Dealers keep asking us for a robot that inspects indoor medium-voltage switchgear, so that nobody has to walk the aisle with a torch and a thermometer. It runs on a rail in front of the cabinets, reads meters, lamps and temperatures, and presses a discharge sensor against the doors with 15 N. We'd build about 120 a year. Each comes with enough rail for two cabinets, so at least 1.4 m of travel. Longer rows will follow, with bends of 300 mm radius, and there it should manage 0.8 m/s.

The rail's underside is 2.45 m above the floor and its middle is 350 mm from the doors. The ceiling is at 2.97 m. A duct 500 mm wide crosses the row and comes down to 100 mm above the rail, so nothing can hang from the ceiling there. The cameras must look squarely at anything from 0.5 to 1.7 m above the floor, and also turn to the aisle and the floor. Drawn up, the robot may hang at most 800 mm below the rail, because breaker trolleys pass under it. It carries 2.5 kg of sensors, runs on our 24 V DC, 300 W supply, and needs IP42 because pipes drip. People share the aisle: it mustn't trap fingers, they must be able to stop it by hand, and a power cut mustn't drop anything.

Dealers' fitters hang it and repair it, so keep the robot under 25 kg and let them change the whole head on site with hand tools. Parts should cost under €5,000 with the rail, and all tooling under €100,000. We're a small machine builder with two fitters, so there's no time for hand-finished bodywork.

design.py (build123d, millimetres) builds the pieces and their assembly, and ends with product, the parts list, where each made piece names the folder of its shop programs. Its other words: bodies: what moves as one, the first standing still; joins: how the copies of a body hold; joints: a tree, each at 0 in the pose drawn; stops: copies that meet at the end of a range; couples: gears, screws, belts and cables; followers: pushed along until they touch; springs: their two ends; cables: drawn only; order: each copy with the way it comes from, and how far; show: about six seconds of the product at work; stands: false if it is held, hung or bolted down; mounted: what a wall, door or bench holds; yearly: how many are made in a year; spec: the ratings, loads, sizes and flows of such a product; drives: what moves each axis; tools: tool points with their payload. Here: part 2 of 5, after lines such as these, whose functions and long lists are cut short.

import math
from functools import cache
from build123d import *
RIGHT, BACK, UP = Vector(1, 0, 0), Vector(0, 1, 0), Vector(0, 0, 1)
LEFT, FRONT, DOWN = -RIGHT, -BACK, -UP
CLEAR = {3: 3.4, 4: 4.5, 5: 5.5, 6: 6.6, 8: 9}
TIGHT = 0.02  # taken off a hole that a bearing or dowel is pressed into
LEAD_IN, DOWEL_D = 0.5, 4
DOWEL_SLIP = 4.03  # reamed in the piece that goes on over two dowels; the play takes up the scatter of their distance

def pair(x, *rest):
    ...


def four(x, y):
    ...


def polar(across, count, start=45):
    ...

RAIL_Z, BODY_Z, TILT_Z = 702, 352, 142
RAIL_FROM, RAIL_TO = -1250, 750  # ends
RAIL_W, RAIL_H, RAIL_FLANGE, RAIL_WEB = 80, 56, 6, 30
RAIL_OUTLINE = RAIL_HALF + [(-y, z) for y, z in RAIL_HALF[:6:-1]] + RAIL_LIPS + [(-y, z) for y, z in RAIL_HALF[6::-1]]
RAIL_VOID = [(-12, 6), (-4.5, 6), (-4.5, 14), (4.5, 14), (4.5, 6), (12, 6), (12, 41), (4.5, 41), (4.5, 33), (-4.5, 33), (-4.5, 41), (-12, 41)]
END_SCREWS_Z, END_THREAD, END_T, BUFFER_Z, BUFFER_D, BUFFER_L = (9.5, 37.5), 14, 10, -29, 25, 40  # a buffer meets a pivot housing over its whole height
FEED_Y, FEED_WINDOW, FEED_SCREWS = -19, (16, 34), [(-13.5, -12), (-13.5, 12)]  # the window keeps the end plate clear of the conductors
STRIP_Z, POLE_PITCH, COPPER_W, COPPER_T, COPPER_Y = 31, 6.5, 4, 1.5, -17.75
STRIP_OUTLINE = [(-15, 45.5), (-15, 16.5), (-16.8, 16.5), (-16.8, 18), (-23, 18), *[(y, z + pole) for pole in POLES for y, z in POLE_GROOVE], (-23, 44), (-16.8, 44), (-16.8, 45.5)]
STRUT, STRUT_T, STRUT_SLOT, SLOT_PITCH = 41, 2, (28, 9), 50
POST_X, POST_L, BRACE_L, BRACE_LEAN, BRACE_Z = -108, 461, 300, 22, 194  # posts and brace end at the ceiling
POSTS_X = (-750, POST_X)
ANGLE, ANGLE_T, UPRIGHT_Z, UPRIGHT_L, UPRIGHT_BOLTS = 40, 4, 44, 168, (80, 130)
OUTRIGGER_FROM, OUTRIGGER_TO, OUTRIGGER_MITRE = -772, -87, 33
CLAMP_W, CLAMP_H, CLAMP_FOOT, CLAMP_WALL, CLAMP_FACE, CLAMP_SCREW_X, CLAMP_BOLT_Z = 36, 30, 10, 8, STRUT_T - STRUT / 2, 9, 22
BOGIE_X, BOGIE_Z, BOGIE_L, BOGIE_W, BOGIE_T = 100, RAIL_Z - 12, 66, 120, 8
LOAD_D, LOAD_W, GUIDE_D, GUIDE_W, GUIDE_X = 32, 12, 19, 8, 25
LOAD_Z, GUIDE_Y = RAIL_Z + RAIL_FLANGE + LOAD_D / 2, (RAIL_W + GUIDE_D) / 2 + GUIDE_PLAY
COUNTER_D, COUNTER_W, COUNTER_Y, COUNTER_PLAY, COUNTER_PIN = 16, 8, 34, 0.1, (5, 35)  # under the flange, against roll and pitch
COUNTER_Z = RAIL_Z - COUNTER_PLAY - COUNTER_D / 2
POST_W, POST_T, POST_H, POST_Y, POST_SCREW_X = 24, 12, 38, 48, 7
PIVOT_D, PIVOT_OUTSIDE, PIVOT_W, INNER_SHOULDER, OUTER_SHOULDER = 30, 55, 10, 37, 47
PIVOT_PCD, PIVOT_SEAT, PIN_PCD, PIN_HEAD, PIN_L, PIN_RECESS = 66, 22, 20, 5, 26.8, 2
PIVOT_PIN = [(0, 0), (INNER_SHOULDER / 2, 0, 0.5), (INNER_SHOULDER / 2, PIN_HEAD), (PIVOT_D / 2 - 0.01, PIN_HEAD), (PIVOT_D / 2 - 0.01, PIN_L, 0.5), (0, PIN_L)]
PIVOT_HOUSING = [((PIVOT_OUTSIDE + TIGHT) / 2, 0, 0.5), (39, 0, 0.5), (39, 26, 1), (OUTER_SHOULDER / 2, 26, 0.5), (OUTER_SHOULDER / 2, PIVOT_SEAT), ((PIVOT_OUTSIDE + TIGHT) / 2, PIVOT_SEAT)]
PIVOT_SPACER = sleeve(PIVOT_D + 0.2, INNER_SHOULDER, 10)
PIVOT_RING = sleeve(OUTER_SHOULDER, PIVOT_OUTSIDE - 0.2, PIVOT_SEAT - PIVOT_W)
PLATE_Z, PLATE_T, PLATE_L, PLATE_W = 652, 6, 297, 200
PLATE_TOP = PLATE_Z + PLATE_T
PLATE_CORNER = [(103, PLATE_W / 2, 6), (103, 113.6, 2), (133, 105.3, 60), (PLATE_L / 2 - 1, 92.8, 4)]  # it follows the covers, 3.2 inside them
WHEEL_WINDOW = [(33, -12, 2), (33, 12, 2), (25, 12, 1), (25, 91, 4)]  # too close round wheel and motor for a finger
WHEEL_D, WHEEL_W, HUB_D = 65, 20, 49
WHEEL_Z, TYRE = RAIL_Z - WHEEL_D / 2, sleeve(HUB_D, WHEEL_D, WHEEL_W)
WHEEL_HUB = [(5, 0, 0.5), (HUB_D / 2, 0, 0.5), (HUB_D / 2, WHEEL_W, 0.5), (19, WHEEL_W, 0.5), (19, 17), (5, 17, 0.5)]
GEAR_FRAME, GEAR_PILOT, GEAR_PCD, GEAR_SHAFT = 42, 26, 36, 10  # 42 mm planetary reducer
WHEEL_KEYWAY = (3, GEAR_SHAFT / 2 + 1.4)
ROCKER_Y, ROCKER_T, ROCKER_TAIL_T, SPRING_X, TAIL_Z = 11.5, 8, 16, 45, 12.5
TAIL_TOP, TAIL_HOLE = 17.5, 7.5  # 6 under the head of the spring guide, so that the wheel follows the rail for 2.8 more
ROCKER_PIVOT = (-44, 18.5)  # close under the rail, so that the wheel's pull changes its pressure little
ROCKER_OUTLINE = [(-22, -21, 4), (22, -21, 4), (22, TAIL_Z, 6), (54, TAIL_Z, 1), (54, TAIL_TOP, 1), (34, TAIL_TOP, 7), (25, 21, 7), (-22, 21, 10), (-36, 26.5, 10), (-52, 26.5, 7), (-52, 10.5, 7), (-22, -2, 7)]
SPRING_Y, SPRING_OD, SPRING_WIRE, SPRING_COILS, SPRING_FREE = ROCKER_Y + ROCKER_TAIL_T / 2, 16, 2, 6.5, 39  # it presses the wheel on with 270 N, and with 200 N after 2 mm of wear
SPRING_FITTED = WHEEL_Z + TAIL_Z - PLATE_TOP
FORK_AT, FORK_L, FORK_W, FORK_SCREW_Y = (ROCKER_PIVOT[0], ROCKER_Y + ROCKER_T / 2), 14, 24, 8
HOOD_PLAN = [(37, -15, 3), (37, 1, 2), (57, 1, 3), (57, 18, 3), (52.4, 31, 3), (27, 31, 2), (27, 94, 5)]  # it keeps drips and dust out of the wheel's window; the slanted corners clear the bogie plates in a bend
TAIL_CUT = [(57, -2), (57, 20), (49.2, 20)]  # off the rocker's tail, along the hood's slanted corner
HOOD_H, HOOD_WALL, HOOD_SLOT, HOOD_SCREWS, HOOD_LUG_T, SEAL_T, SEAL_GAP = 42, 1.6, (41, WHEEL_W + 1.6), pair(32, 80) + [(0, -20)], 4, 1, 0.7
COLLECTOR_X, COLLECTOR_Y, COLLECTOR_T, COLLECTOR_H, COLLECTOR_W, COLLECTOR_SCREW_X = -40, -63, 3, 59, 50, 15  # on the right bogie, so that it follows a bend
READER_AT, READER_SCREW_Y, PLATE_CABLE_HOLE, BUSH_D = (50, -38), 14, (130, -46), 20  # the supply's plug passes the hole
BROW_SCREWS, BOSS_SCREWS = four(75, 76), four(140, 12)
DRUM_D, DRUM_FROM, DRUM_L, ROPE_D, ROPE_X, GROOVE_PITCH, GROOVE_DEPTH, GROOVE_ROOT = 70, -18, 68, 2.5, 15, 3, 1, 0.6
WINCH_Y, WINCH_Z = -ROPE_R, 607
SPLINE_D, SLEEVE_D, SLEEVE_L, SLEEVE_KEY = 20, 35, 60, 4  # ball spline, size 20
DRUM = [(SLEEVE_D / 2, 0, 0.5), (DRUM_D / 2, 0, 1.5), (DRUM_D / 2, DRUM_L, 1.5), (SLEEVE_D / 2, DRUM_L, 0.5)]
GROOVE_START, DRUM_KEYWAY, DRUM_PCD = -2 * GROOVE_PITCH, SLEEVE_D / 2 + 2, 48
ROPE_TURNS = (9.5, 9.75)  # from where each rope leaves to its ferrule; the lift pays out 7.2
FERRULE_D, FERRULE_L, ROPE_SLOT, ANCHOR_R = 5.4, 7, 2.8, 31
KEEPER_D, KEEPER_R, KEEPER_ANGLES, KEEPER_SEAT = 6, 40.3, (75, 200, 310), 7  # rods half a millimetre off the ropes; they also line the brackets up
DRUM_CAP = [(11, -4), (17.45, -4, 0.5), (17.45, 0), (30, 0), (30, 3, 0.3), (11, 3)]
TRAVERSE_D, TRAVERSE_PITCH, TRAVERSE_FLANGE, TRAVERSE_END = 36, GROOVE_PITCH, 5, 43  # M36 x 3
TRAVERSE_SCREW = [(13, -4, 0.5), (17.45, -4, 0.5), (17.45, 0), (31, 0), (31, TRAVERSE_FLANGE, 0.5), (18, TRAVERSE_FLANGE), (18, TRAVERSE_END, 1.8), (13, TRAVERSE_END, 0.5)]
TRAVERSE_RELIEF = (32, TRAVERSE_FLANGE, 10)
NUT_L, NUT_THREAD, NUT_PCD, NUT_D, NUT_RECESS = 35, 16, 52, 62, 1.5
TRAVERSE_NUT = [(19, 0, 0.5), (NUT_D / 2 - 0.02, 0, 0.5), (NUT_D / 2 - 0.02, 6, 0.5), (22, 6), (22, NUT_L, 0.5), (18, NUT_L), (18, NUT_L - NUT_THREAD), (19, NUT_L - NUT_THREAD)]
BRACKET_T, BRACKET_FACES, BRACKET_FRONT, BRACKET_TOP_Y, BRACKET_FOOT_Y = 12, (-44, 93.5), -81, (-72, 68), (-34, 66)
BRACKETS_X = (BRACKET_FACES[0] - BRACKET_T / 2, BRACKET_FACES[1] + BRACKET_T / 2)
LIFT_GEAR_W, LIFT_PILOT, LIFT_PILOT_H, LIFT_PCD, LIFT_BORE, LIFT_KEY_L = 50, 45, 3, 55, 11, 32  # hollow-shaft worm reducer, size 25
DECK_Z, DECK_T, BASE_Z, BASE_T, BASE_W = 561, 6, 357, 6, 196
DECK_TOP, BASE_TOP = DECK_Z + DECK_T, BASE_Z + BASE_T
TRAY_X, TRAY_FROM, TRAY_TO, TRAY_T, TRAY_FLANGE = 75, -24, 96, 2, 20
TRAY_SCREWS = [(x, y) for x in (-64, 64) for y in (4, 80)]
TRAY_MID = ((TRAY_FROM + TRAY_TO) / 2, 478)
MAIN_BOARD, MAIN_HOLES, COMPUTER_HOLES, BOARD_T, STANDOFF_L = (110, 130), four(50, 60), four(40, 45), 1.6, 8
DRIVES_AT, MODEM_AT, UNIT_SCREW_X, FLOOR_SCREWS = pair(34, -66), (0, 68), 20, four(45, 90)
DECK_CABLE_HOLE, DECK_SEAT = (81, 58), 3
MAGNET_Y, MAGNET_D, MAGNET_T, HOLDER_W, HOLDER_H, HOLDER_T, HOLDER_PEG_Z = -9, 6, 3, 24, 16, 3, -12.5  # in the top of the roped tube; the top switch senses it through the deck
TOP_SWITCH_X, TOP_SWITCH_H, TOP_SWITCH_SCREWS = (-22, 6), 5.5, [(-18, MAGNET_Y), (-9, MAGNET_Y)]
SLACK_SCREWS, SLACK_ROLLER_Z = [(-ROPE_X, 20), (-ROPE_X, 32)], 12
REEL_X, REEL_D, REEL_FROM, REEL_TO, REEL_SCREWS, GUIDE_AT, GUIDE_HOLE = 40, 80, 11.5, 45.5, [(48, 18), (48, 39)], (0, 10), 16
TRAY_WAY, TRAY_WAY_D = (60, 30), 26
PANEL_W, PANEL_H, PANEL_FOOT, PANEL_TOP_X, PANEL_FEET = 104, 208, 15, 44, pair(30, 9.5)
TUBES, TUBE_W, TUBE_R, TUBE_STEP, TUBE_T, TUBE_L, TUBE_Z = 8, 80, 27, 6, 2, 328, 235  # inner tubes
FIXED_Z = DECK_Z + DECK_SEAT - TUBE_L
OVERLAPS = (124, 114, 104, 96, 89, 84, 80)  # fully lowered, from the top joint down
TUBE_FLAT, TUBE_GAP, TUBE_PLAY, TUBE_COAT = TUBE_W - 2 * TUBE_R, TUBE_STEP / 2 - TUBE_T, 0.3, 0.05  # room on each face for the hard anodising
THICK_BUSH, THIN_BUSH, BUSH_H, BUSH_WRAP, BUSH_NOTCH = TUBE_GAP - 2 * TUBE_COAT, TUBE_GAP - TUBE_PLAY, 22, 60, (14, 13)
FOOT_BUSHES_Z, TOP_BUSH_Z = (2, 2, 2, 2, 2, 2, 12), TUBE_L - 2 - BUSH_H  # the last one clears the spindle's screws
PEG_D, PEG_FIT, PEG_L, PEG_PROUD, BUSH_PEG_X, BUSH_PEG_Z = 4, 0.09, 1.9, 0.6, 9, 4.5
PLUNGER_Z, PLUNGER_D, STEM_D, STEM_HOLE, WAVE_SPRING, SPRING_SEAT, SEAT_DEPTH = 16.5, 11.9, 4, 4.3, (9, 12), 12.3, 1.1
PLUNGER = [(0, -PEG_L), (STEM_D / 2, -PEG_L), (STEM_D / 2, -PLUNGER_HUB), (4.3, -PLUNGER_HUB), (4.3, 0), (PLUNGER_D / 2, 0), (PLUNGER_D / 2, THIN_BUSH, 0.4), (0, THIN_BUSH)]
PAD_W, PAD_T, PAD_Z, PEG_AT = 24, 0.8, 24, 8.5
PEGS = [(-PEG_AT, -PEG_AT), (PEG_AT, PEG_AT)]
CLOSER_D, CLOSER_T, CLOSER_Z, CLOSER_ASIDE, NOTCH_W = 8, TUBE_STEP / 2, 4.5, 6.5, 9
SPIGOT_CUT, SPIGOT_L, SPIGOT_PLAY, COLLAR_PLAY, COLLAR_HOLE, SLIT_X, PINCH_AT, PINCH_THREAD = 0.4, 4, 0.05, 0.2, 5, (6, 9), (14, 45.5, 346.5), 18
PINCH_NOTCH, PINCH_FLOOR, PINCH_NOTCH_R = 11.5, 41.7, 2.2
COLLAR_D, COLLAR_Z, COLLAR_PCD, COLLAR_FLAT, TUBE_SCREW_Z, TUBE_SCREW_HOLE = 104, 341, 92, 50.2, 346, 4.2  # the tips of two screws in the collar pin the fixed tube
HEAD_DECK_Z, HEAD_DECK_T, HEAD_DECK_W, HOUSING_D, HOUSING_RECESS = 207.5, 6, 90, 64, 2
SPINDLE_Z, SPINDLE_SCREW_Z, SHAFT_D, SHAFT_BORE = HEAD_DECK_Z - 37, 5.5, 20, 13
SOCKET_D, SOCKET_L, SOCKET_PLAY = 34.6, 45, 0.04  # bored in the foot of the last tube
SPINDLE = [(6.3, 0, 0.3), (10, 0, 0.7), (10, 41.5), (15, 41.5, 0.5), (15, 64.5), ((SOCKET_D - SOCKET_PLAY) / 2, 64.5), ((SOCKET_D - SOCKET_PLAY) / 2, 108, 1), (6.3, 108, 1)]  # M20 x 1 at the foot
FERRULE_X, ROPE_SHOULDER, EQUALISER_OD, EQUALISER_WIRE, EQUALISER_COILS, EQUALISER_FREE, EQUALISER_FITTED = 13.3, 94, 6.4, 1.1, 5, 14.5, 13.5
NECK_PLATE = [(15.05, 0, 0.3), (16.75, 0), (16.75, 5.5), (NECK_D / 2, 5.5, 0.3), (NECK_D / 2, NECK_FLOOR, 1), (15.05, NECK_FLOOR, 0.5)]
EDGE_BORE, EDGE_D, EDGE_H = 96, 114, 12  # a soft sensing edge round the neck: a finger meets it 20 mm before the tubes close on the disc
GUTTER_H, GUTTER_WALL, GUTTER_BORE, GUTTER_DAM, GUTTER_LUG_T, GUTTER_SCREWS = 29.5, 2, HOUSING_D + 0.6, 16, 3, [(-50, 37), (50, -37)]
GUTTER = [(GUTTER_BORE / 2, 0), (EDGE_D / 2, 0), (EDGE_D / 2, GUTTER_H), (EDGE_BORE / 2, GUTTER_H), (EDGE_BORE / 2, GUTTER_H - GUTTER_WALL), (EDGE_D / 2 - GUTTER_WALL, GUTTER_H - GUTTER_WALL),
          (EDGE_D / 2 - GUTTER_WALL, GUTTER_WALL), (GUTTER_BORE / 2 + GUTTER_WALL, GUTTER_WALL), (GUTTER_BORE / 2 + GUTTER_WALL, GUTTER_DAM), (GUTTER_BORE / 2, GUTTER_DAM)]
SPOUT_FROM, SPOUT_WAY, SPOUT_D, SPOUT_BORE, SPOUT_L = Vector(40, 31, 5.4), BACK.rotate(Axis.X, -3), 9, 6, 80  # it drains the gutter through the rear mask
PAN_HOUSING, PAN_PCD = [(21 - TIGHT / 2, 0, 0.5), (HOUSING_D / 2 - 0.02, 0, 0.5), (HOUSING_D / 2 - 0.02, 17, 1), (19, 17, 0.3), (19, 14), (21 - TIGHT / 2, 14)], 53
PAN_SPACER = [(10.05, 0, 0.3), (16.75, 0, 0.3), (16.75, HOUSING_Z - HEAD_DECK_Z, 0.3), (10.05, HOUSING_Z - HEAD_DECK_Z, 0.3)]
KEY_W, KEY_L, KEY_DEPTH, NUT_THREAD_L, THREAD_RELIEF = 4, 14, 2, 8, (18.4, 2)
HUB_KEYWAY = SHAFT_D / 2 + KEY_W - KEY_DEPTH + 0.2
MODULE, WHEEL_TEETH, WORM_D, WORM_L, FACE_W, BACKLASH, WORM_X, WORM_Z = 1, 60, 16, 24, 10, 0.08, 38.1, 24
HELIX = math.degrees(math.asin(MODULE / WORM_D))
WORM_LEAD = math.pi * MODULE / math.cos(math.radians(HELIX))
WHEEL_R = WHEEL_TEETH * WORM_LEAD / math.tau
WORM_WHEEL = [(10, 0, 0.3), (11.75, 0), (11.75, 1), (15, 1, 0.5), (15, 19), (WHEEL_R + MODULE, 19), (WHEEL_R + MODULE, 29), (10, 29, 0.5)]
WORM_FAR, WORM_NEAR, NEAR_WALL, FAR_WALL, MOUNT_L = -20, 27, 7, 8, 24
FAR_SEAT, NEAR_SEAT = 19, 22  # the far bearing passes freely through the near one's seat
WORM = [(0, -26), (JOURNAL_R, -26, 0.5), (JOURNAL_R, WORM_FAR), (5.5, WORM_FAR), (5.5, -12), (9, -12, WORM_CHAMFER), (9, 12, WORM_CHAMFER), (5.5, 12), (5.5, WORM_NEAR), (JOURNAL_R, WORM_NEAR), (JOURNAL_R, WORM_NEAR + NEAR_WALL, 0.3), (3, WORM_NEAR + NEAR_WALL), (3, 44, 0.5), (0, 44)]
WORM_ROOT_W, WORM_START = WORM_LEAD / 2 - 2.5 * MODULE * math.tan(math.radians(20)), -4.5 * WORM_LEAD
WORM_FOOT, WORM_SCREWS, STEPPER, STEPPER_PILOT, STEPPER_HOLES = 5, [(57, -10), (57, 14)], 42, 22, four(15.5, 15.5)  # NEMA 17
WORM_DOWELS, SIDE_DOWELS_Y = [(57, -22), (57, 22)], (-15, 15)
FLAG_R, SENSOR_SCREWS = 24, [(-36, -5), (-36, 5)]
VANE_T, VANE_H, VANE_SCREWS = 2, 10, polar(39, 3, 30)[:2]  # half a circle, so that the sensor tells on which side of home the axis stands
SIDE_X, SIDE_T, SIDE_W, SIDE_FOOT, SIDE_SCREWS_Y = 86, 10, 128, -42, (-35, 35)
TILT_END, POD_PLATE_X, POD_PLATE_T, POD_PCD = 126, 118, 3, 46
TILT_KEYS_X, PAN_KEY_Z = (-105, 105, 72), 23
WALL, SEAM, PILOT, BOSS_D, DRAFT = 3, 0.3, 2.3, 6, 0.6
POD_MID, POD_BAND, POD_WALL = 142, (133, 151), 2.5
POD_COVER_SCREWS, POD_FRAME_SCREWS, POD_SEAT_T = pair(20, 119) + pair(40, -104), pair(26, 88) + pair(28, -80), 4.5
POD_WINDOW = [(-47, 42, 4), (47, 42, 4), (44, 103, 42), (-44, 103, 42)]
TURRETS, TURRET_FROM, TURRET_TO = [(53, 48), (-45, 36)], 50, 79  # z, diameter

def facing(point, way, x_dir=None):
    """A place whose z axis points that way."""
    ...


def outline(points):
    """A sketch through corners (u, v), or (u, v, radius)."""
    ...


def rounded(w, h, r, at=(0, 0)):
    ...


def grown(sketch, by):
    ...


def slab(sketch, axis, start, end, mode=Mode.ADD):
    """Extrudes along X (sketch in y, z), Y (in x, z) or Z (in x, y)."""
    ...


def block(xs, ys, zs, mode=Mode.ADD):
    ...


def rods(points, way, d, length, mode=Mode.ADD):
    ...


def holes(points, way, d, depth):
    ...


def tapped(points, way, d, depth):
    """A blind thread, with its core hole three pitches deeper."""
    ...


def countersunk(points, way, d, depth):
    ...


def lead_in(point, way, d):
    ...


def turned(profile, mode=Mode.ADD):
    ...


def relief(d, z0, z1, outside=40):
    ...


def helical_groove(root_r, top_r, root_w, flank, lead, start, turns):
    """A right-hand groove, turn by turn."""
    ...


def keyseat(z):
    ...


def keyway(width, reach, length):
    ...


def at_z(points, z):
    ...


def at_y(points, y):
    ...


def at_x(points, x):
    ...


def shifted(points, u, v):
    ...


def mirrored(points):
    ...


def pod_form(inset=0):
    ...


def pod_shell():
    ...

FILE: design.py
def pod_layer(x0, x1, turret_play):
    add(pod_shell())
    block((x0, x1), (-100, 100), (-200, 200), Mode.INTERSECT)
    for z, d in TURRETS if turret_play else ():
        holes([(POD_MID, TURRET_FROM - 10, z)], BACK, d + turret_play, 60)


def pod_posts(points, x, way, d):
    """Posts from the plane x to the pod's wall."""
    with BuildPart() as posts:
        rods(at_x(points, x), way, d, 50)
        add(pod_form(POD_WALL / 2), mode=Mode.INTERSECT)
    add(posts.part)


@cache
def make_right_pod_shell():
    with BuildPart() as shell:
        pod_layer(90, POD_BAND[0] - SEAM, 0.6)
        pod_posts(POD_FRAME_SCREWS, POD_PLATE_X, LEFT, 9)
        holes(at_x(POD_FRAME_SCREWS, POD_PLATE_X), LEFT, PILOT, 6)
        holes([(90, 0, 0)], RIGHT, 58, 40)
    return shell.part


def pod_band():
    x0, x1 = POD_BAND
    plate = POD_PLATE_X + POD_PLATE_T
    with BuildPart() as ribs:
        for y, z in POD_FRAME_SCREWS + POD_COVER_SCREWS:
            block((x0, x1), (y, math.copysign(90, y)), (z - 2, z + 2))
        add(pod_form(POD_WALL / 2), mode=Mode.INTERSECT)
    pod_layer(x0, x1, 0)
    add(ribs.part)
    rods(at_x(POD_FRAME_SCREWS, plate), RIGHT, 10, x1 - plate)
    holes(at_x(POD_FRAME_SCREWS, plate), RIGHT, 3.2, 10)
    holes(at_x(POD_FRAME_SCREWS, plate + POD_SEAT_T), RIGHT, 6.5, 40)
    rods(at_x(POD_COVER_SCREWS, x1), LEFT, 8, 14)
    holes(at_x(POD_COVER_SCREWS, x1), LEFT, PILOT, 9)
    for z, d in TURRETS:
        rods([(POD_MID, TURRET_FROM, z)], BACK, d, TURRET_TO - TURRET_FROM)
        holes([(POD_MID, TURRET_FROM - 10, z)], BACK, d - 10, 60)
        holes([(POD_MID, TURRET_TO, z)], FRONT, d - 4.8, 2.5)


@cache
def make_right_pod_band():
    with BuildPart() as band:
        pod_band()
    return band.part


def pod_cover():
    x = POD_BAND[1]
    pod_layer(x + SEAM, 200, 0.6)
    pod_posts(POD_COVER_SCREWS, x, RIGHT, 9.5)
    holes(at_x(POD_COVER_SCREWS, x), RIGHT, 3.2, 50)
    holes(at_x(POD_COVER_SCREWS, x + 2), RIGHT, 6.2, 50)
    slab(grown(outline(POD_WINDOW), 0.15), "X", x + 8, 200, Mode.SUBTRACT)


@cache
def make_right_pod_cover():
    with BuildPart() as cover:
        pod_cover()
    return cover.part


@cache
def make_left_pod_shell():
    with BuildPart() as shell:
        add(make_right_pod_shell())
        mirror(about=Plane.YZ, mode=Mode.REPLACE)
    return shell.part


@cache
def make_left_pod_band():
    with BuildPart() as band:
        pod_band()
        mirror(about=Plane.YZ, mode=Mode.REPLACE)
    return band.part


@cache
def make_left_pod_cover():
    with BuildPart() as cover:
        pod_cover()
        mirror(about=Plane.YZ, mode=Mode.REPLACE)
    return cover.part


@cache
def make_pod_window():
    with BuildPart() as rim:
        slab(grown(outline(POD_WINDOW), 2), "X", POD_BAND[1], 200)
        add(pod_form(POD_WALL), mode=Mode.INTERSECT)
    pane_rim = rim.part
    with BuildPart() as window:
        slab(outline(POD_WINDOW), "X", POD_BAND[1], 200)
        add(pod_form(), mode=Mode.INTERSECT)
        add(pane_rim)
        add(pod_form(POD_WALL + 1.5), mode=Mode.SUBTRACT)
    return window.part


# ---------------------------------------------------------------- rail and hanger

@cache
def make_rail():
    with BuildPart() as rail:
        slab(outline(RAIL_OUTLINE), "X", RAIL_FROM, RAIL_TO)
        slab(outline(RAIL_VOID), "X", RAIL_FROM, RAIL_TO, Mode.SUBTRACT)
        for x, way in ((RAIL_FROM, RIGHT), (RAIL_TO, LEFT)):
            tapped([(x, 0, z) for z in END_SCREWS_Z], way, 5, END_THREAD)
    return rail.part


@cache
def make_conductor_strip():
    with BuildPart() as strip:
        slab(outline(STRIP_OUTLINE), "X", RAIL_FROM, RAIL_TO)
    return strip.part


@cache
def make_conductor():
    with BuildPart() as copper:
        block((RAIL_FROM, RAIL_TO), (-COPPER_T / 2, COPPER_T / 2), (-COPPER_W / 2, COPPER_W / 2))
    return copper.part


@cache
def make_end_plate():
    half = RAIL_W / 2
    with BuildPart() as plate:
        slab(outline([(-half, RAIL_H, 4), (-half, 0, 4), (-14, BUFFER_Z - 13, 6), (14, BUFFER_Z - 13, 6), (half, 0, 4), (half, RAIL_H, 4)]), "Z", 0, END_T)
        holes([(0, z, 0) for z in END_SCREWS_Z], UP, CLEAR[5], END_T)
        holes([(0, BUFFER_Z, 0)], UP, 6, END_T)
        slab(rounded(*FEED_WINDOW, 2, (FEED_Y, STRIP_Z)), "Z", 0, END_T, Mode.SUBTRACT)
        holes(at_z(shifted(FEED_SCREWS, FEED_Y, STRIP_Z), 0), UP, 3, END_T)
    return plate.part


@cache
def make_rail_clamp():
    with BuildPart() as clamp:
        slab(rounded(CLAMP_W, CLAMP_W, 3, (0, CLAMP_FACE + CLAMP_W / 2)), "Z", 0, CLAMP_H)
        block((-CLAMP_W, CLAMP_W), (CLAMP_FACE + CLAMP_WALL, CLAMP_W), (CLAMP_FOOT, CLAMP_H), Mode.SUBTRACT)
        holes(pair(CLAMP_SCREW_X, 0, 0), UP, CLEAR[6], CLAMP_FOOT)
        holes(pair(CLAMP_SCREW_X, CLAMP_FACE, CLAMP_BOLT_Z), BACK, 6, CLAMP_WALL)
    return clamp.part


def channel(half, depth, t, flip=1):
    """A bent U: its web on v = 0, its legs reaching to v = depth."""
    return outline([(u, v * flip, *r) for u, v, *r in [(-half, depth), (-half, 0, 2 * t), (half, 0, 2 * t), (half, depth), (half - t, depth), (half - t, t, t), (t - half, t, t), (t - half, depth)]])


def strut(length, first_slot):
    slab(Pos(0, -STRUT / 2) * channel(STRUT / 2, STRUT, STRUT_T), "Z", 0, length)
    for z in range(first_slot, length - 20, SLOT_PITCH):
        slab(rounded(STRUT_SLOT[1], STRUT_SLOT[0], STRUT_SLOT[1] / 2 - 0.001, (0, z)), "Y", -STRUT, 0, Mode.SUBTRACT)


@cache
def make_hanger_post():
    with BuildPart() as post:
        strut(POST_L, UPRIGHT_BOLTS[0])
        holes(pair(CLAMP_SCREW_X, 0, CLAMP_BOLT_Z), FRONT, CLEAR[6], STRUT)
        holes([(0, 0, BRACE_Z)], LEFT, CLEAR[8], STRUT)
    return post.part


@cache
def make_hanger_brace():
    with BuildPart() as brace:
        strut(BRACE_L, 70)
        holes([(0, 0, STRUT / 2)], FRONT, CLEAR[8], STRUT)
    return brace.part


def angle_section():
    return outline([(0, 0), (ANGLE, 0), (ANGLE, ANGLE_T), (ANGLE_T, ANGLE_T), (ANGLE_T, ANGLE), (0, ANGLE)])


@cache
def make_upright_angle():
    middle = STRUT / 2 + ANGLE_T
    with BuildPart() as angle:
        slab(angle_section(), "Z", 0, UPRIGHT_L)
        holes([(middle, 0, z - UPRIGHT_Z) for z in UPRIGHT_BOLTS], BACK, CLEAR[8], ANGLE_T)
        holes([(0, middle, BRACE_Z - UPRIGHT_Z)], RIGHT, CLEAR[8], ANGLE_T)
    return angle.part


OUTRIGGER_TOP = ANGLE + 2
OUTRIGGER_HOLES = [(x + dx, 0, OUTRIGGER_TOP - CLAMP_BOLT_Z) for x in POSTS_X for dx in (-CLAMP_SCREW_X, CLAMP_SCREW_X)]


@cache
def make_outrigger():
    with BuildPart() as angle:
        slab(angle_section(), "X", OUTRIGGER_FROM, OUTRIGGER_TO)
        slant = ANGLE * math.tan(math.radians(OUTRIGGER_MITRE))
        slab(outline([(OUTRIGGER_TO, 0), (OUTRIGGER_TO, ANGLE), (OUTRIGGER_TO - slant, ANGLE)]), "Z", 0, ANGLE, Mode.SUBTRACT)
        holes(OUTRIGGER_HOLES, BACK, CLEAR[6], ANGLE_T)
    return angle.part


# ---------------------------------------------------------------- carriage

def lathe_piece(profile):
    with BuildPart() as piece:
        turned(profile)
    return piece.part


@cache
def make_bogie_plate():
    with BuildPart() as plate:
        slab(rounded(BOGIE_L, BOGIE_W, 10), "Z", 0, BOGIE_T)
        holes([(0, 0, 0)], UP, PIVOT_D, PIN_RECESS)
        countersunk(at_z(polar(PIN_PCD, 4), BOGIE_T), DOWN, 5, BOGIE_T)
        holes(at_z(four(GUIDE_X, GUIDE_Y), 0), UP, 6, BOGIE_T)
        holes(at_z(four(POST_SCREW_X, POST_Y), 0), UP, CLEAR[5], BOGIE_T)
        for side in (-1, 1):
            slab(rounded(COUNTER_D + 5, COUNTER_W + 1, 2.5, (0, side * COUNTER_Y)), "Z", 0, BOGIE_T, Mode.SUBTRACT)
            holes([(0, side * BOGIE_W / 2, COUNTER_Z - BOGIE_Z)], FRONT * side, COUNTER_PIN[0] - TIGHT, COUNTER_PIN[1] + 1)
    return plate.part


@cache
def make_roller_post():
    with BuildPart() as post:
        slab(outline([(-POST_W / 2, 0), (POST_W / 2, 0), (POST_W / 2, POST_H, 8), (-POST_W / 2, POST_H, 8)]), "Y", -POST_T / 2, POST_T / 2)
        holes([(0, -POST_T / 2, LOAD_Z - BOGIE_Z - BOGIE_T)], BACK, 8, POST_T)
        tapped(pair(POST_SCREW_X, 0, 0), UP, 5, 14)
    return post.part


@cache
def make_pivot_pin():
    with BuildPart() as pin:
        turned(PIVOT_PIN)
        tapped(at_z(polar(PIN_PCD, 4), PIN_L), DOWN, 5, 12)
    return pin.part


@cache
def make_pivot_housing():
    with BuildPart() as housing:
        turned(PIVOT_HOUSING)
        tapped(at_z(polar(PIVOT_PCD, 4), 0), UP, 5, 12)
    return housing.part


@cache
def make_pivot_spacer():
    return lathe_piece(PIVOT_SPACER)


@cache
def make_pivot_ring():
    return lathe_piece(PIVOT_RING)


PIVOT_SCREWS = [p for x in (-BOGIE_X, BOGIE_X) for p in shifted(polar(PIVOT_PCD, 4), x, 0)]
BRACKET_SCREWS = [(x, y) for x in BRACKETS_X for y in BRACKET_TOP_Y]
DECK_SCREWS = [(x, y) for x in BRACKETS_X for y in BRACKET_FOOT_Y]
FORK_SCREWS = shifted([(0, -FORK_SCREW_Y), (0, FORK_SCREW_Y)], *FORK_AT)
READER_SCREWS = shifted([(0, -READER_SCREW_Y), (0, READER_SCREW_Y)], *READER_AT)


def roof_plan():
    return outline(mirrored(PLATE_CORNER + [(PLATE_L / 2, 0, 200)] + [(x, -y, r) for x, y, r in PLATE_CORNER[::-1]]))


@cache
def make_carriage_plate():
    with BuildPart() as plate:
        slab(roof_plan(), "Z", 0, PLATE_T)
        slab(outline(mirrored(WHEEL_WINDOW)), "Z", 0, PLATE_T, Mode.SUBTRACT)
        holes(at_z(BRACKET_SCREWS, 0), UP, CLEAR[5], PLATE_T)
        countersunk(at_z(PIVOT_SCREWS, 0), UP, 5, PLATE_T)
        countersunk(at_z(FORK_SCREWS, 0), UP, 4, PLATE_T)
        holes(at_z(BROW_SCREWS + BOSS_SCREWS, 0), UP, 4, PLATE_T)
        holes(at_z(READER_SCREWS + HOOD_SCREWS, 0), UP, 3, PLATE_T)
        holes([(SPRING_X, SPRING_Y, 0)], UP, 5, PLATE_T)
        holes([(*PLATE_CABLE_HOLE, 0)], UP, BUSH_D, PLATE_T)
    return plate.part


@cache
def make_rocker():
    with BuildPart() as rocker:
        slab(outline(ROCKER_OUTLINE), "Y", 0, ROCKER_TAIL_T)
        block((-70, 36), (ROCKER_T, ROCKER_TAIL_T), (-30, 30), Mode.SUBTRACT)
        holes([(0, 0, 0)], BACK, GEAR_PILOT, ROCKER_T)
        holes(at_y([ROCKER_PIVOT], 0), BACK, 10, ROCKER_T)
        holes(at_y(polar(GEAR_PCD, 4), 0), BACK, CLEAR[3], ROCKER_T)
        holes(at_y(polar(GEAR_PCD, 4), 0), BACK, 6, 3)
        holes([(SPRING_X, ROCKER_TAIL_T / 2, TAIL_Z)], UP, TAIL_HOLE, 10)
        slab(outline(TAIL_CUT), "Z", 0, 30, Mode.SUBTRACT)
    return rocker.part


FORK_PIN_Z = WHEEL_Z + ROCKER_PIVOT[1] - PLATE_TOP


@cache
def make_rocker_fork():
    gap, top = ROCKER_T / 2 + 0.2, FORK_PIN_Z + 7.5
    with BuildPart() as fork:
        slab(rounded(FORK_L, FORK_W, 2), "Z", 0, top)
        block((-FORK_L, FORK_L), (-gap, gap), (FORK_PIN_Z - 17, top), Mode.SUBTRACT)
        holes([(0, -FORK_W / 2, FORK_PIN_Z)], BACK, 8 - TIGHT, FORK_W)
        tapped([(0, y, 0) for y in (-FORK_SCREW_Y, FORK_SCREW_Y)], UP, 4, 12)
    return fork.part


def hood_plan(inset=0):
    plan = outline(mirrored(HOOD_PLAN))
    return grown(plan, -inset) if inset else plan


@cache
def make_drive_hood():
    with BuildPart() as hood:
        slab(hood_plan(), "Z", SEAL_GAP, HOOD_H)
        for x, y in HOOD_SCREWS:
            slab(rounded(12, 12, 3, (x, y)), "Z", SEAL_GAP, HOOD_LUG_T)
        rods(at_z(HOOD_SCREWS, 0), UP, 7, HOOD_LUG_T)
        slab(hood_plan(HOOD_WALL), "Z", 0, HOOD_H - HOOD_WALL, Mode.SUBTRACT)
        slab(rounded(*HOOD_SLOT, 1), "Z", HOOD_H - HOOD_WALL, HOOD_H, Mode.SUBTRACT)
        holes(at_z(HOOD_SCREWS, 0), UP, CLEAR[3], HOOD_LUG_T)
    return hood.part


@cache
def make_drive_spring():
    return ring(SPRING_OD - 2 * SPRING_WIRE, SPRING_OD, SPRING_FITTED)


@cache
def make_wheel_hub():
    with BuildPart() as hub:
        turned(WHEEL_HUB)
        keyway(*WHEEL_KEYWAY, WHEEL_W)
    return hub.part


@cache
def make_tyre():
    return lathe_piece(TYRE)


COLLECTOR_HOLES = shifted(pair(COLLECTOR_SCREW_X, RAIL_Z + STRIP_Z - BOGIE_Z + COLLECTOR_T), COLLECTOR_X, 0)


def bent_l(leg_u, leg_v, t):
    """A bent L with its outer corner at the origin."""
    return outline([(0, 0, 2 * t), (leg_u, 0), (leg_u, t), (t, t, t), (t, leg_v), (0, leg_v)])


@cache
def make_collector_bracket():
    with BuildPart() as bracket:
        slab(bent_l(24, COLLECTOR_H, COLLECTOR_T), "X", COLLECTOR_X - COLLECTOR_W / 2, POST_W / 2 + 2)
        holes(at_y(COLLECTOR_HOLES, 0), BACK, CLEAR[4], COLLECTOR_T)
        holes(pair(POST_SCREW_X, COLLECTOR_T - COLLECTOR_Y - POST_Y, 0), UP, CLEAR[5], COLLECTOR_T)
    return bracket.part


# ---------------------------------------------------------------- winch and frame

DRUM_SCREWS = polar(DRUM_PCD, 4)
# Each rope's ferrule lies in a pocket under the last dead turn: the way out from the axis, and the place along the drum
ANCHORS = [(RIGHT.rotate(Axis.Z, 360 * turns), x + turns * GROOVE_PITCH - DRUM_FROM) for x, turns in zip((-ROPE_X, ROPE_X), ROPE_TURNS)]
ANCHOR_POCKETS = [("ferrule pocket", rounded(FERRULE_L + 2, FERRULE_D + 2.6, 1.3, (1, 0)), ANCHOR_R - FERRULE_D / 2 - 0.1),
                  ("rope slot", rounded(24, ROPE_SLOT, ROPE_SLOT / 2 - 0.001, (-10, 0)), ANCHOR_R - ROPE_D / 2)]  # with the radius of each floor


def anchor_plane(k, r):
    out, z = ANCHORS[k]
    return Plane(out * r + UP * z, x_dir=UP.cross(out), z_dir=out)


@cache
def make_drum():
    with BuildPart() as drum:
        turned(DRUM)
        keyway(SLEEVE_KEY, DRUM_KEYWAY, DRUM_L)
        tapped(at_z(DRUM_SCREWS, 0), UP, 3, 8)
        tapped(at_z(DRUM_SCREWS, DRUM_L), DOWN, 3, 8)
        for k in (0, 1):
            for name, pocket, floor in ANCHOR_POCKETS:
                extrude(anchor_plane(k, floor) * pocket, 10, mode=Mode.SUBTRACT)
        helical_groove(DRUM_D / 2 - GROOVE_DEPTH, DRUM_D / 2 + 0.1, GROOVE_ROOT, 45, GROOVE_PITCH, GROOVE_START, DRUM_L // GROOVE_PITCH + 4)
    return drum.part


@cache
def make_drum_cap():
    with BuildPart() as cap:
        turned(DRUM_CAP)
        countersunk(at_z(DRUM_SCREWS, 3), DOWN, 3, 3)
    return cap.part


@cache
def make_traverse_screw():
    with BuildPart() as screw:
        turned(TRAVERSE_SCREW)
        relief(*TRAVERSE_RELIEF)
        holes(at_z(DRUM_SCREWS, 0), UP, CLEAR[3], TRAVERSE_FLANGE)
    return screw.part


@cache
def make_traverse_nut():
    with BuildPart() as nut:
        turned(TRAVERSE_NUT)
        holes(at_z(polar(NUT_PCD, 4), 0), UP, 4, 6)
    return nut.part


KEEPERS = shifted([polar(2 * KEEPER_R, 1, angle)[0] for angle in KEEPER_ANGLES], WINCH_Y, 0)


def winch_bracket(inward):
    """Its inner face lies on x = 0, and z is measured from the drum's axis."""
    top, foot, mid = PLATE_Z - WINCH_Z, DECK_TOP - WINCH_Z, -inward * BRACKET_T / 2
    slab(outline([(75, top, 2), (BRACKET_FRONT, top, 2), (BRACKET_FRONT, foot, 12), (75, foot, 2)]), "X", mid - BRACKET_T / 2, mid + BRACKET_T / 2)
    slab(rounded(56, 60, 10, (32, 0)), "X", -BRACKET_T, BRACKET_T, Mode.SUBTRACT)
    holes(at_x(KEEPERS, 0), LEFT * inward, KEEPER_D, KEEPER_SEAT)
    tapped([(mid, y, top) for y in BRACKET_TOP_Y], DOWN, 5, 12)
    tapped([(mid, y, foot) for y in BRACKET_FOOT_Y], UP, 4, 12)


@cache
def make_motor_bracket():
    with BuildPart() as bracket:
        winch_bracket(1)
        holes([(0, WINCH_Y, 0)], LEFT, SPLINE_D + 8, BRACKET_T)
        holes([(-BRACKET_T, WINCH_Y, 0)], RIGHT, LIFT_PILOT, LIFT_PILOT_H + 1)
        lead_in((-BRACKET_T, WINCH_Y, 0), RIGHT, LIFT_PILOT)
        countersunk(at_x(shifted(polar(LIFT_PCD, 4), WINCH_Y, 0), 0), LEFT, 4, BRACKET_T)
    return bracket.part


@cache
def make_nut_bracket():
    with BuildPart() as bracket:
        winch_bracket(-1)
        for d, depth in ((NUT_D, NUT_RECESS), (32 - TIGHT, NUT_RECESS + 9), (27, BRACKET_T)):
            holes([(0, WINCH_Y, 0)], RIGHT, d, depth)
        lead_in((NUT_RECESS, WINCH_Y, 0), RIGHT, 32 - TIGHT)
        holes(at_x(shifted(polar(NUT_PCD, 4), WINCH_Y, 0), 0), RIGHT, CLEAR[4], BRACKET_T)
    return bracket.part


def tube_section(k, grow=0):
    side = TUBE_W - k * TUBE_STEP + 2 * grow
    return rounded(side, side, TUBE_R - k * TUBE_STEP / 2 + grow)


def tube_lead_in(z, way, grow):
    extrude(facing((0, 0, z), way) * tube_section(0, grow + LEAD_IN), LEAD_IN, taper=45, mode=Mode.SUBTRACT)


@cache
def make_winch_deck():
    with BuildPart() as deck:
        slab(outline([(-56, -44, 4), (108, -44, 4), (108, 96, 8), (30, 96, 4), (30, 44, 6), (-30, 44, 6), (-30, 96, 4), (-76, 96, 4), (-76, -20, 4), (-56, -20, 6)]), "Z", 0, DECK_T)
        slab(tube_section(0, SPIGOT_PLAY - SPIGOT_CUT), "Z", 0, DECK_SEAT, Mode.SUBTRACT)
        tube_lead_in(0, UP, SPIGOT_PLAY - SPIGOT_CUT)
        holes(at_z(DECK_SCREWS + TRAY_SCREWS + REEL_SCREWS, 0), UP, CLEAR[4], DECK_T)
        countersunk(at_z(SLACK_SCREWS + TOP_SWITCH_SCREWS, DECK_SEAT), UP, 3, DECK_T)
        holes(pair(ROPE_X, 0, 0), UP, 7, DECK_T)
        holes([(*GUIDE_AT, 0)], UP, GUIDE_HOLE, DECK_T)
        holes([(*DECK_CABLE_HOLE, 0)], UP, BUSH_D, DECK_T)
        tapped(pair(PANEL_TOP_X, TRAY_TO, DECK_T / 2), FRONT, 3, 8)
    return deck.part


TRAY_H = DECK_Z - BASE_TOP

def tray(side, unit_holes, d):
    """Its outer face lies on x = 0, its foot on z = 0."""
    section = Pos(0, TRAY_H / 2) * Rot(0, 0, 90 * side) * channel(TRAY_H / 2, TRAY_FLANGE, TRAY_T)
    slab(section, "Y", TRAY_FROM, TRAY_TO)
    holes([(x - side * TRAY_X, y, 0) for x, y in TRAY_SCREWS if x * side > 0], UP, 5.4, TRAY_H)
    holes(at_x(shifted(unit_holes, TRAY_MID[0], TRAY_MID[1] - BASE_TOP), 0), LEFT * side, d, TRAY_T)
    holes([(0, *TRAY_WAY)], LEFT * side, TRAY_WAY_D, TRAY_T)


@cache
def make_board_tray():
    with BuildPart() as sheet:
        tray(1, MAIN_HOLES, 4.2)
    return sheet.part


@cache
def make_computer_tray():
    with BuildPart() as sheet:
        tray(-1, COMPUTER_HOLES, CLEAR[4])
    return sheet.part


@cache
def make_rear_panel():
    """It braces the frame along the rail; its outer corner lies on the x axis."""
    with BuildPart() as sheet:
        slab(bent_l(PANEL_FOOT, PANEL_H, TRAY_T), "X", -PANEL_W / 2, PANEL_W / 2)
        slab(rounded(56, 120, 12, (0, PANEL_H / 2)), "Y", 0, TRAY_T, Mode.SUBTRACT)
        holes(pair(PANEL_TOP_X, 0, TRAY_H + DECK_T / 2), BACK, CLEAR[3], TRAY_T)
        holes(at_z(PANEL_FEET, 0), UP, CLEAR[4], TRAY_T)
    return sheet.part


PANEL_SCREWS = [(x, TRAY_TO + TRAY_T - y) for x, y in PANEL_FEET]
UNIT_SCREWS = [p for x, y in DRIVES_AT + [MODEM_AT] for p in shifted(pair(UNIT_SCREW_X, 0), x, y)]
COLLAR_SCREWS = polar(COLLAR_PCD, 4, 15)


@cache
def make_base_plate():
    with BuildPart() as plate:
        slab(rounded(2 * TRAY_X - 6, BASE_W, 8), "Z", 0, BASE_T)
        slab(tube_section(0, 0.5), "Z", 0, BASE_T, Mode.SUBTRACT)
        holes(at_z(COLLAR_SCREWS + FLOOR_SCREWS + PANEL_SCREWS, 0), UP, 4, BASE_T)
        countersunk(at_z(TRAY_SCREWS + UNIT_SCREWS, 0), UP, 4, BASE_T)
    return plate.part


# ---------------------------------------------------------------- telescope

def pinch_notch():
    side = COLLAR_D / 4
    return rounded(side, side, PINCH_NOTCH_R, (PINCH_AT[0] + side / 2, PINCH_NOTCH - side / 2))


@cache
def make_neck_collar(finished=True):
    height, pinch = BASE_Z - COLLAR_Z, Vector(PINCH_AT) + DOWN * COLLAR_Z
    with BuildPart() as collar:
        Cylinder(COLLAR_D / 2, height, align=(Align.CENTER, Align.CENTER, Align.MIN))
        slab(tube_section(0, COLLAR_PLAY), "Z", 0, height, Mode.SUBTRACT)
        holes(at_z(COLLAR_SCREWS, 0), UP, COLLAR_HOLE, height)
        for side in (-1, 1):
            holes([(side * COLLAR_FLAT, 0, TUBE_SCREW_Z - COLLAR_Z)], RIGHT * side, 8, 5)
            holes([(side * COLLAR_FLAT, 0, TUBE_SCREW_Z - COLLAR_Z)], LEFT * side, 4, 15)
        if finished:
            slab(pinch_notch(), "Y", PINCH_FLOOR, COLLAR_D / 2, Mode.SUBTRACT)
            holes([pinch], LEFT, CLEAR[4], pinch.X - SLIT_X[1])
            tapped([pinch], LEFT, 4, PINCH_THREAD)
            block(SLIT_X, (0, COLLAR_D), (0, height), Mode.SUBTRACT)
            tube_lead_in(height, DOWN, COLLAR_PLAY)
    return collar.part


STOP_WALLS, BUSH_WALLS = (RIGHT, LEFT), (BACK, FRONT)


def wall_plane(k, way, z):
    return Plane(way * (TUBE_W - k * TUBE_STEP) / 2 + UP * z, x_dir=UP, z_dir=way)


def on_wall(k, way, z, points):
    return [wall_plane(k, way, z).from_local_coords((u, v, 0)) for u, v in points]


def pad_rows(k):
    """Heights of a tube's pads, with 1 for those inside it and -1 for those outside."""
    return [(PAD_Z, 1)] * (k < TUBES - 1) + [(TUBE_L - OVERLAPS[k - 1] + PAD_Z + PAD_W, -1)] * (k > 0)


def bush_rows(k):
    """Lower edges of a tube's bushes, with 1 for the one inside it and -1 for the one outside."""
    return [(z, 1) for z in FOOT_BUSHES_Z[k:k + 1]] + [(TOP_BUSH_Z, -1)] * (k > 0)


def bush_pegs(k, way, z):
    return on_wall(k, way, z, [(BUSH_PEG_Z, -BUSH_PEG_X), (BUSH_PEG_Z, BUSH_PEG_X)])


def plunger_planes(k):
    """One in the tube's own top bush, and one that comes down into the foot bush of the tube round it."""
    return [wall_plane(k, FRONT, TOP_BUSH_Z + PLUNGER_Z), wall_plane(k, BACK, TUBE_L - OVERLAPS[k - 1] + FOOT_BUSHES_Z[k - 1] + PLUNGER_Z)] * (k > 0)


def closer_planes(k):
    """The stops change sides from tube to tube, to keep clear of each tube's own notches. The deck stops the first sliding tube, and the neck plate the last."""
    return [Plane(on_wall(k, way, CLOSER_Z, [(0, CLOSER_ASIDE * (-1) ** k)])[0], UP, way) for way in STOP_WALLS] * (1 < k < TUBES - 1)


def notches(k):
    """Their outlines on the tube's outside: for the next tube's closing stops, or for the heads of the spindle's screws."""
    planes = closer_planes(k + 1) + [wall_plane(k + 1, way, SPINDLE_SCREW_Z + 0.5) for way in BUSH_WALLS] * (k == TUBES - 2)
    return [plane.offset(TUBE_STEP / 2) * rounded(2 * NOTCH_W, NOTCH_W, NOTCH_W / 2 - 0.001, (CLOSER_D / 2 - NOTCH_W, 0)) for plane in planes]


HOLDER_PEGS = pair(BUSH_PEG_X, TUBE_T - (TUBE_W - (TUBES - 1) * TUBE_STEP) / 2, HOLDER_PEG_Z)


@cache
def make_tube(k):
    with BuildPart() as tube:
        slab(tube_section(k), "Z", 0, TUBE_L - SPIGOT_L * (k == 0))
        if k == 0:
            slab(tube_section(k, -SPIGOT_CUT), "Z", TUBE_L - SPIGOT_L, TUBE_L)
            holes([(-TUBE_W, 0, TUBE_SCREW_Z - FIXED_Z)], RIGHT, TUBE_SCREW_HOLE, 2 * TUBE_W)
        slab(tube_section(k, -TUBE_T), "Z", 0, TUBE_L, Mode.SUBTRACT)
        for way in STOP_WALLS:
            holes([p for z, hand in pad_rows(k) for p in on_wall(k, way, z, [(u, v * hand) for u, v in PEGS])], -way, PEG_D, TUBE_T)
        for way in BUSH_WALLS:
            holes([p for z, hand in bush_rows(k) for p in bush_pegs(k, way, z)], -way, PEG_D, TUBE_T)
        for plane in plunger_planes(k):
            holes([plane.origin], -plane.z_dir, STEM_HOLE, TUBE_T)
            holes([plane.origin], -plane.z_dir, SPRING_SEAT, SEAT_DEPTH)
        for plane in closer_planes(k):
            holes([plane.origin], -plane.z_dir, 3, TUBE_T)
        for notch in notches(k):
            extrude(notch, -TUBE_T, mode=Mode.SUBTRACT)
        if k == TUBES - 1:
            holes([(0, 0, 0)], UP, SOCKET_D, SOCKET_L)
            holes([(0, -TUBE_W, SPINDLE_SCREW_Z)], BACK, CLEAR[4], 2 * TUBE_W)
            holes([Vector(p) + UP * TUBE_L for p in HOLDER_PEGS], FRONT, PEG_D, TUBE_T)
    return tube.part


@cache
def make_half_bush(k, thickness):
    """It lies on the back of that tube, and reaches round both corners."""
    wrap = math.radians(BUSH_WRAP)
    centre = Vector(TUBE_FLAT, TUBE_FLAT) / 2
    tip = centre + Vector(math.sin(wrap), math.cos(wrap)) * TUBE_W
    with BuildPart() as bush:
        slab(tube_section(k, TUBE_COAT + thickness), "Z", 0, BUSH_H)
        slab(tube_section(k, TUBE_COAT), "Z", 0, BUSH_H, Mode.SUBTRACT)
        slab(outline(mirrored([(centre.X, centre.Y), (tip.X, tip.Y)])), "Z", 0, BUSH_H, Mode.INTERSECT)
        holes(pair(BUSH_PEG_X, 0, BUSH_PEG_Z), BACK, PEG_D + PEG_FIT, TUBE_W)
        if thickness < THICK_BUSH:
            slab(bush_notch(), "Y", 0, TUBE_W, Mode.SUBTRACT)
    return bush.part


def bush_notch():
    return rounded(BUSH_NOTCH[0], 2 * BUSH_NOTCH[1], 6, (0, BUSH_H))


@cache
def make_bush_peg():
    return lathe_piece([(0, -PEG_PROUD), ((PEG_D + PEG_FIT) / 2, -PEG_PROUD), ((PEG_D + PEG_FIT) / 2, PEG_L, 0.3), (0, PEG_L)])


@cache
def make_plunger():
    return lathe_piece(PLUNGER)


@cache
def make_glide_pad():
    with BuildPart() as pad:
        slab(rounded(PAD_W, PAD_W, 1), "Z", -PAD_T, 0)
        rods(at_z(PEGS, 0), UP, PEG_D + PEG_FIT, PEG_L)
    return pad.part


CLOSER = [(0, 0), (CLOSER_D / 2, 0), (CLOSER_D / 2, CLOSER_T, 0.3), (0, CLOSER_T)]


@cache
def make_closing_stop():
    with BuildPart() as stop:
        turned(CLOSER)
        countersunk([(0, 0, CLOSER_T)], DOWN, 3, CLOSER_T)
    return stop.part


@cache
def make_magnet_holder():
    """About the last tube's axis, with its top on z = 0."""
    wall, nose = HOLDER_PEGS[0][1], MAGNET_D / 2 + 1.5
    with BuildPart() as holder:
        block((-HOLDER_W / 2, HOLDER_W / 2), (wall, wall + HOLDER_T), (-HOLDER_H, 0))
        slab(outline([(-nose, wall), (nose, wall), (nose, MAGNET_Y + nose, 4), (-nose, MAGNET_Y + nose, 4)]), "Z", -MAGNET_T - 1.2, 0)
        rods(HOLDER_PEGS, FRONT, PEG_D - 0.2, 1.5)
        holes([(0, MAGNET_Y, 0)], DOWN, MAGNET_D + 0.2, MAGNET_T)
        holes([(0, wall, TOP_BUSH_Z + PLUNGER_Z - TUBE_L)], BACK, STEM_D + 2, HOLDER_T)  # it keeps the glue off the plunger
    return holder.part


# ---------------------------------------------------------------- pan and tilt

SPINDLE_TOP, ROPE_SEAT, POCKET_L = SPINDLE[-1][1], ROPE_SHOULDER - EQUALISER_FITTED, EQUALISER_FITTED + FERRULE_L
ROPE_POCKETS = [("ferrule pocket", rounded(9.6, POCKET_L, 1.6, (0, ROPE_SHOULDER - POCKET_L / 2)), FERRULE_X - EQUALISER_OD / 2 - 0.1),
                ("rope slot", rounded(ROPE_SLOT, 22, ROPE_SLOT / 2 - 0.001, (0, ROPE_SHOULDER + 7)), FERRULE_X - ROPE_SLOT / 2)]  # with the radius of each floor


@cache
def make_pan_spindle():
    with BuildPart() as spindle:
        turned(SPINDLE)
        relief(THREAD_RELIEF[0], NUT_THREAD_L, NUT_THREAD_L + THREAD_RELIEF[1])
        keyseat(PAN_KEY_Z)
        for side in (-1, 1):
            tapped([(0, side * SOCKET_D / 2, TUBE_Z + SPINDLE_SCREW_Z - SPINDLE_Z)], FRONT * side, 4, 9.5)
            for name, pocket, floor in ROPE_POCKETS:
                slab(pocket, "X", *sorted((side * floor, side * 18)), Mode.SUBTRACT)
    return spindle.part


@cache
def make_rope_spring():
    return ring(EQUALISER_OD - 2 * EQUALISER_WIRE, EQUALISER_OD, EQUALISER_FITTED)


@cache
def make_neck_plate():
    return lathe_piece(NECK_PLATE)


@cache
def make_neck_gutter():
    with BuildPart() as gutter:
        rods([SPOUT_FROM], SPOUT_WAY, SPOUT_D, SPOUT_L)
        rods(at_z(GUTTER_SCREWS, 0), UP, 14, GUTTER_LUG_T)
        holes([(0, 0, 0)], UP, EDGE_D - GUTTER_WALL, GUTTER_H)
        turned(GUTTER)
        holes([SPOUT_FROM], SPOUT_WAY, SPOUT_BORE, SPOUT_L)
        holes(at_z(GUTTER_SCREWS, 0), UP, CLEAR[3], GUTTER_LUG_T)
    return gutter.part


@cache
def make_pan_housing():
    with BuildPart() as housing:
        turned(PAN_HOUSING)
        tapped(at_z(polar(PAN_PCD, 4), 0), UP, 4, 11.5)
    return housing.part


@cache
def make_pan_spacer():
    return lathe_piece(PAN_SPACER)


def wheel_section(z):
    """The worm wheel's teeth at that height."""
    base, tip, root = WHEEL_R * math.cos(math.radians(20)), WHEEL_R + MODULE, WHEEL_R - 1.25 * MODULE
    involute = lambda r: math.tan(math.acos(base / r)) - math.acos(base / r)
    half = lambda r: (WORM_LEAD / 2 - BACKLASH) / (2 * WHEEL_R) + involute(WHEEL_R) - involute(r)
    twist = (z - WORM_Z) * math.tan(math.radians(HELIX)) / WHEEL_R
    spot = lambda k, r, side: (r * math.cos(a := k * math.tau / WHEEL_TEETH + twist + side * half(r)), r * math.sin(a), z)
    edges = []
    for k in range(WHEEL_TEETH):
        edges += [Edge.make_three_point_arc(spot(k, root, -1), spot(k, WHEEL_R, -1), spot(k, tip, -1)), Edge.make_line(spot(k, tip, -1), spot(k, tip, 1)),
                  Edge.make_three_point_arc(spot(k, tip, 1), spot(k, WHEEL_R, 1), spot(k, root, 1)), Edge.make_line(spot(k, root, 1), spot(k + 1, root, -1))]
    return Face(Wire(edges))


@cache
def make_worm_wheel():
    low, high = WORM_Z - FACE_W / 2, WORM_Z + FACE_W / 2
    with BuildPart() as wheel:
        loft([wheel_section(low), wheel_section(high)], ruled=True)
        turned([(10, 0, 0.3), *WORM_WHEEL[1:5], (15, high), (10, high)])
        turned([(0, 0), (10, 0), (10, high - 0.5), (10.5, high), (0, high)], Mode.SUBTRACT)
        keyway(KEY_W, HUB_KEYWAY, high)
        holes(at_z(VANE_SCREWS, low), UP, 3, FACE_W)
    return wheel.part


@cache
def make_home_vane():
    """Its flange lies under z = 0, on the wheel's face."""
    inner, outer = FLAG_R - VANE_T / 2, FLAG_R + VANE_T / 2
    with BuildPart() as vane:
        revolve(Plane.XZ * outline([(15.2, 0), (outer, 0), (outer, -VANE_H), (inner, -VANE_H), (inner, -VANE_T), (15.2, -VANE_T)]), Axis.Z, 180)
        holes(at_z(VANE_SCREWS, 0), DOWN, 3.2, VANE_T)
    return vane.part


@cache
def make_worm():
    with BuildPart() as worm:
        turned(WORM)
        helical_groove(WORM_D / 2 - 1.25 * MODULE, WORM_D / 2 + MODULE + 0.1, WORM_ROOT_W, 20, WORM_LEAD, WORM_START, 9)
    return worm.part


@cache
def make_worm_bracket():
    """About the worm's axis in x and y, on z = 0."""
    half, back, end = STEPPER / 2, WORM_FAR - FAR_WALL, WORM_NEAR + NEAR_WALL
    with BuildPart() as bracket:
        block((-12.5, 12.5), (back, WORM_FAR), (0, WORM_Z + 13))
        block((-half, half), (WORM_NEAR, end), (0, WORM_Z + half))
        slab(outline([(-12.5, back), (24, back, 4), (24, end), (-half, end), (-half, WORM_NEAR), (-12.5, WORM_NEAR, 8.2)]), "Z", 0, WORM_FOOT)
        for y, seat, depth in ((end, NEAR_SEAT, NEAR_WALL), (WORM_FAR, FAR_SEAT, 6)):
            holes([(0, y, WORM_Z)], FRONT, seat - TIGHT, depth)
            lead_in((0, y, WORM_Z), FRONT, seat - TIGHT)
        holes([(0, end, WORM_Z)], FRONT, 16, 100)
        holes(at_y(shifted(STEPPER_HOLES, 0, WORM_Z), end), FRONT, CLEAR[3], NEAR_WALL)
        holes(at_z(shifted(WORM_SCREWS, -WORM_X, 0), 0), UP, CLEAR[4], WORM_FOOT)
        holes(at_z(shifted(WORM_DOWELS, -WORM_X, 0), 0), UP, DOWEL_SLIP, WORM_FOOT)
    return bracket.part


@cache
def make_motor_mount():
    with BuildPart() as mount:
        slab(rounded(STEPPER, STEPPER, 4), "Z", 0, MOUNT_L)
        holes([(0, 0, 0)], UP, 17, MOUNT_L)
        holes([(0, 0, MOUNT_L)], DOWN, STEPPER_PILOT, MOUNT_L - 2)
        holes(at_z(STEPPER_HOLES, 0), UP, CLEAR[3], MOUNT_L)
        holes([(0, 0, MOUNT_L / 2)], RIGHT, 14, STEPPER)
    return mount.part


PAN_FRAME = Plane((0, 0, HEAD_DECK_Z), x_dir=LEFT, z_dir=DOWN).location
TILT_FRAME = Plane((SIDE_X, 0, TILT_Z), x_dir=BACK, z_dir=LEFT).location
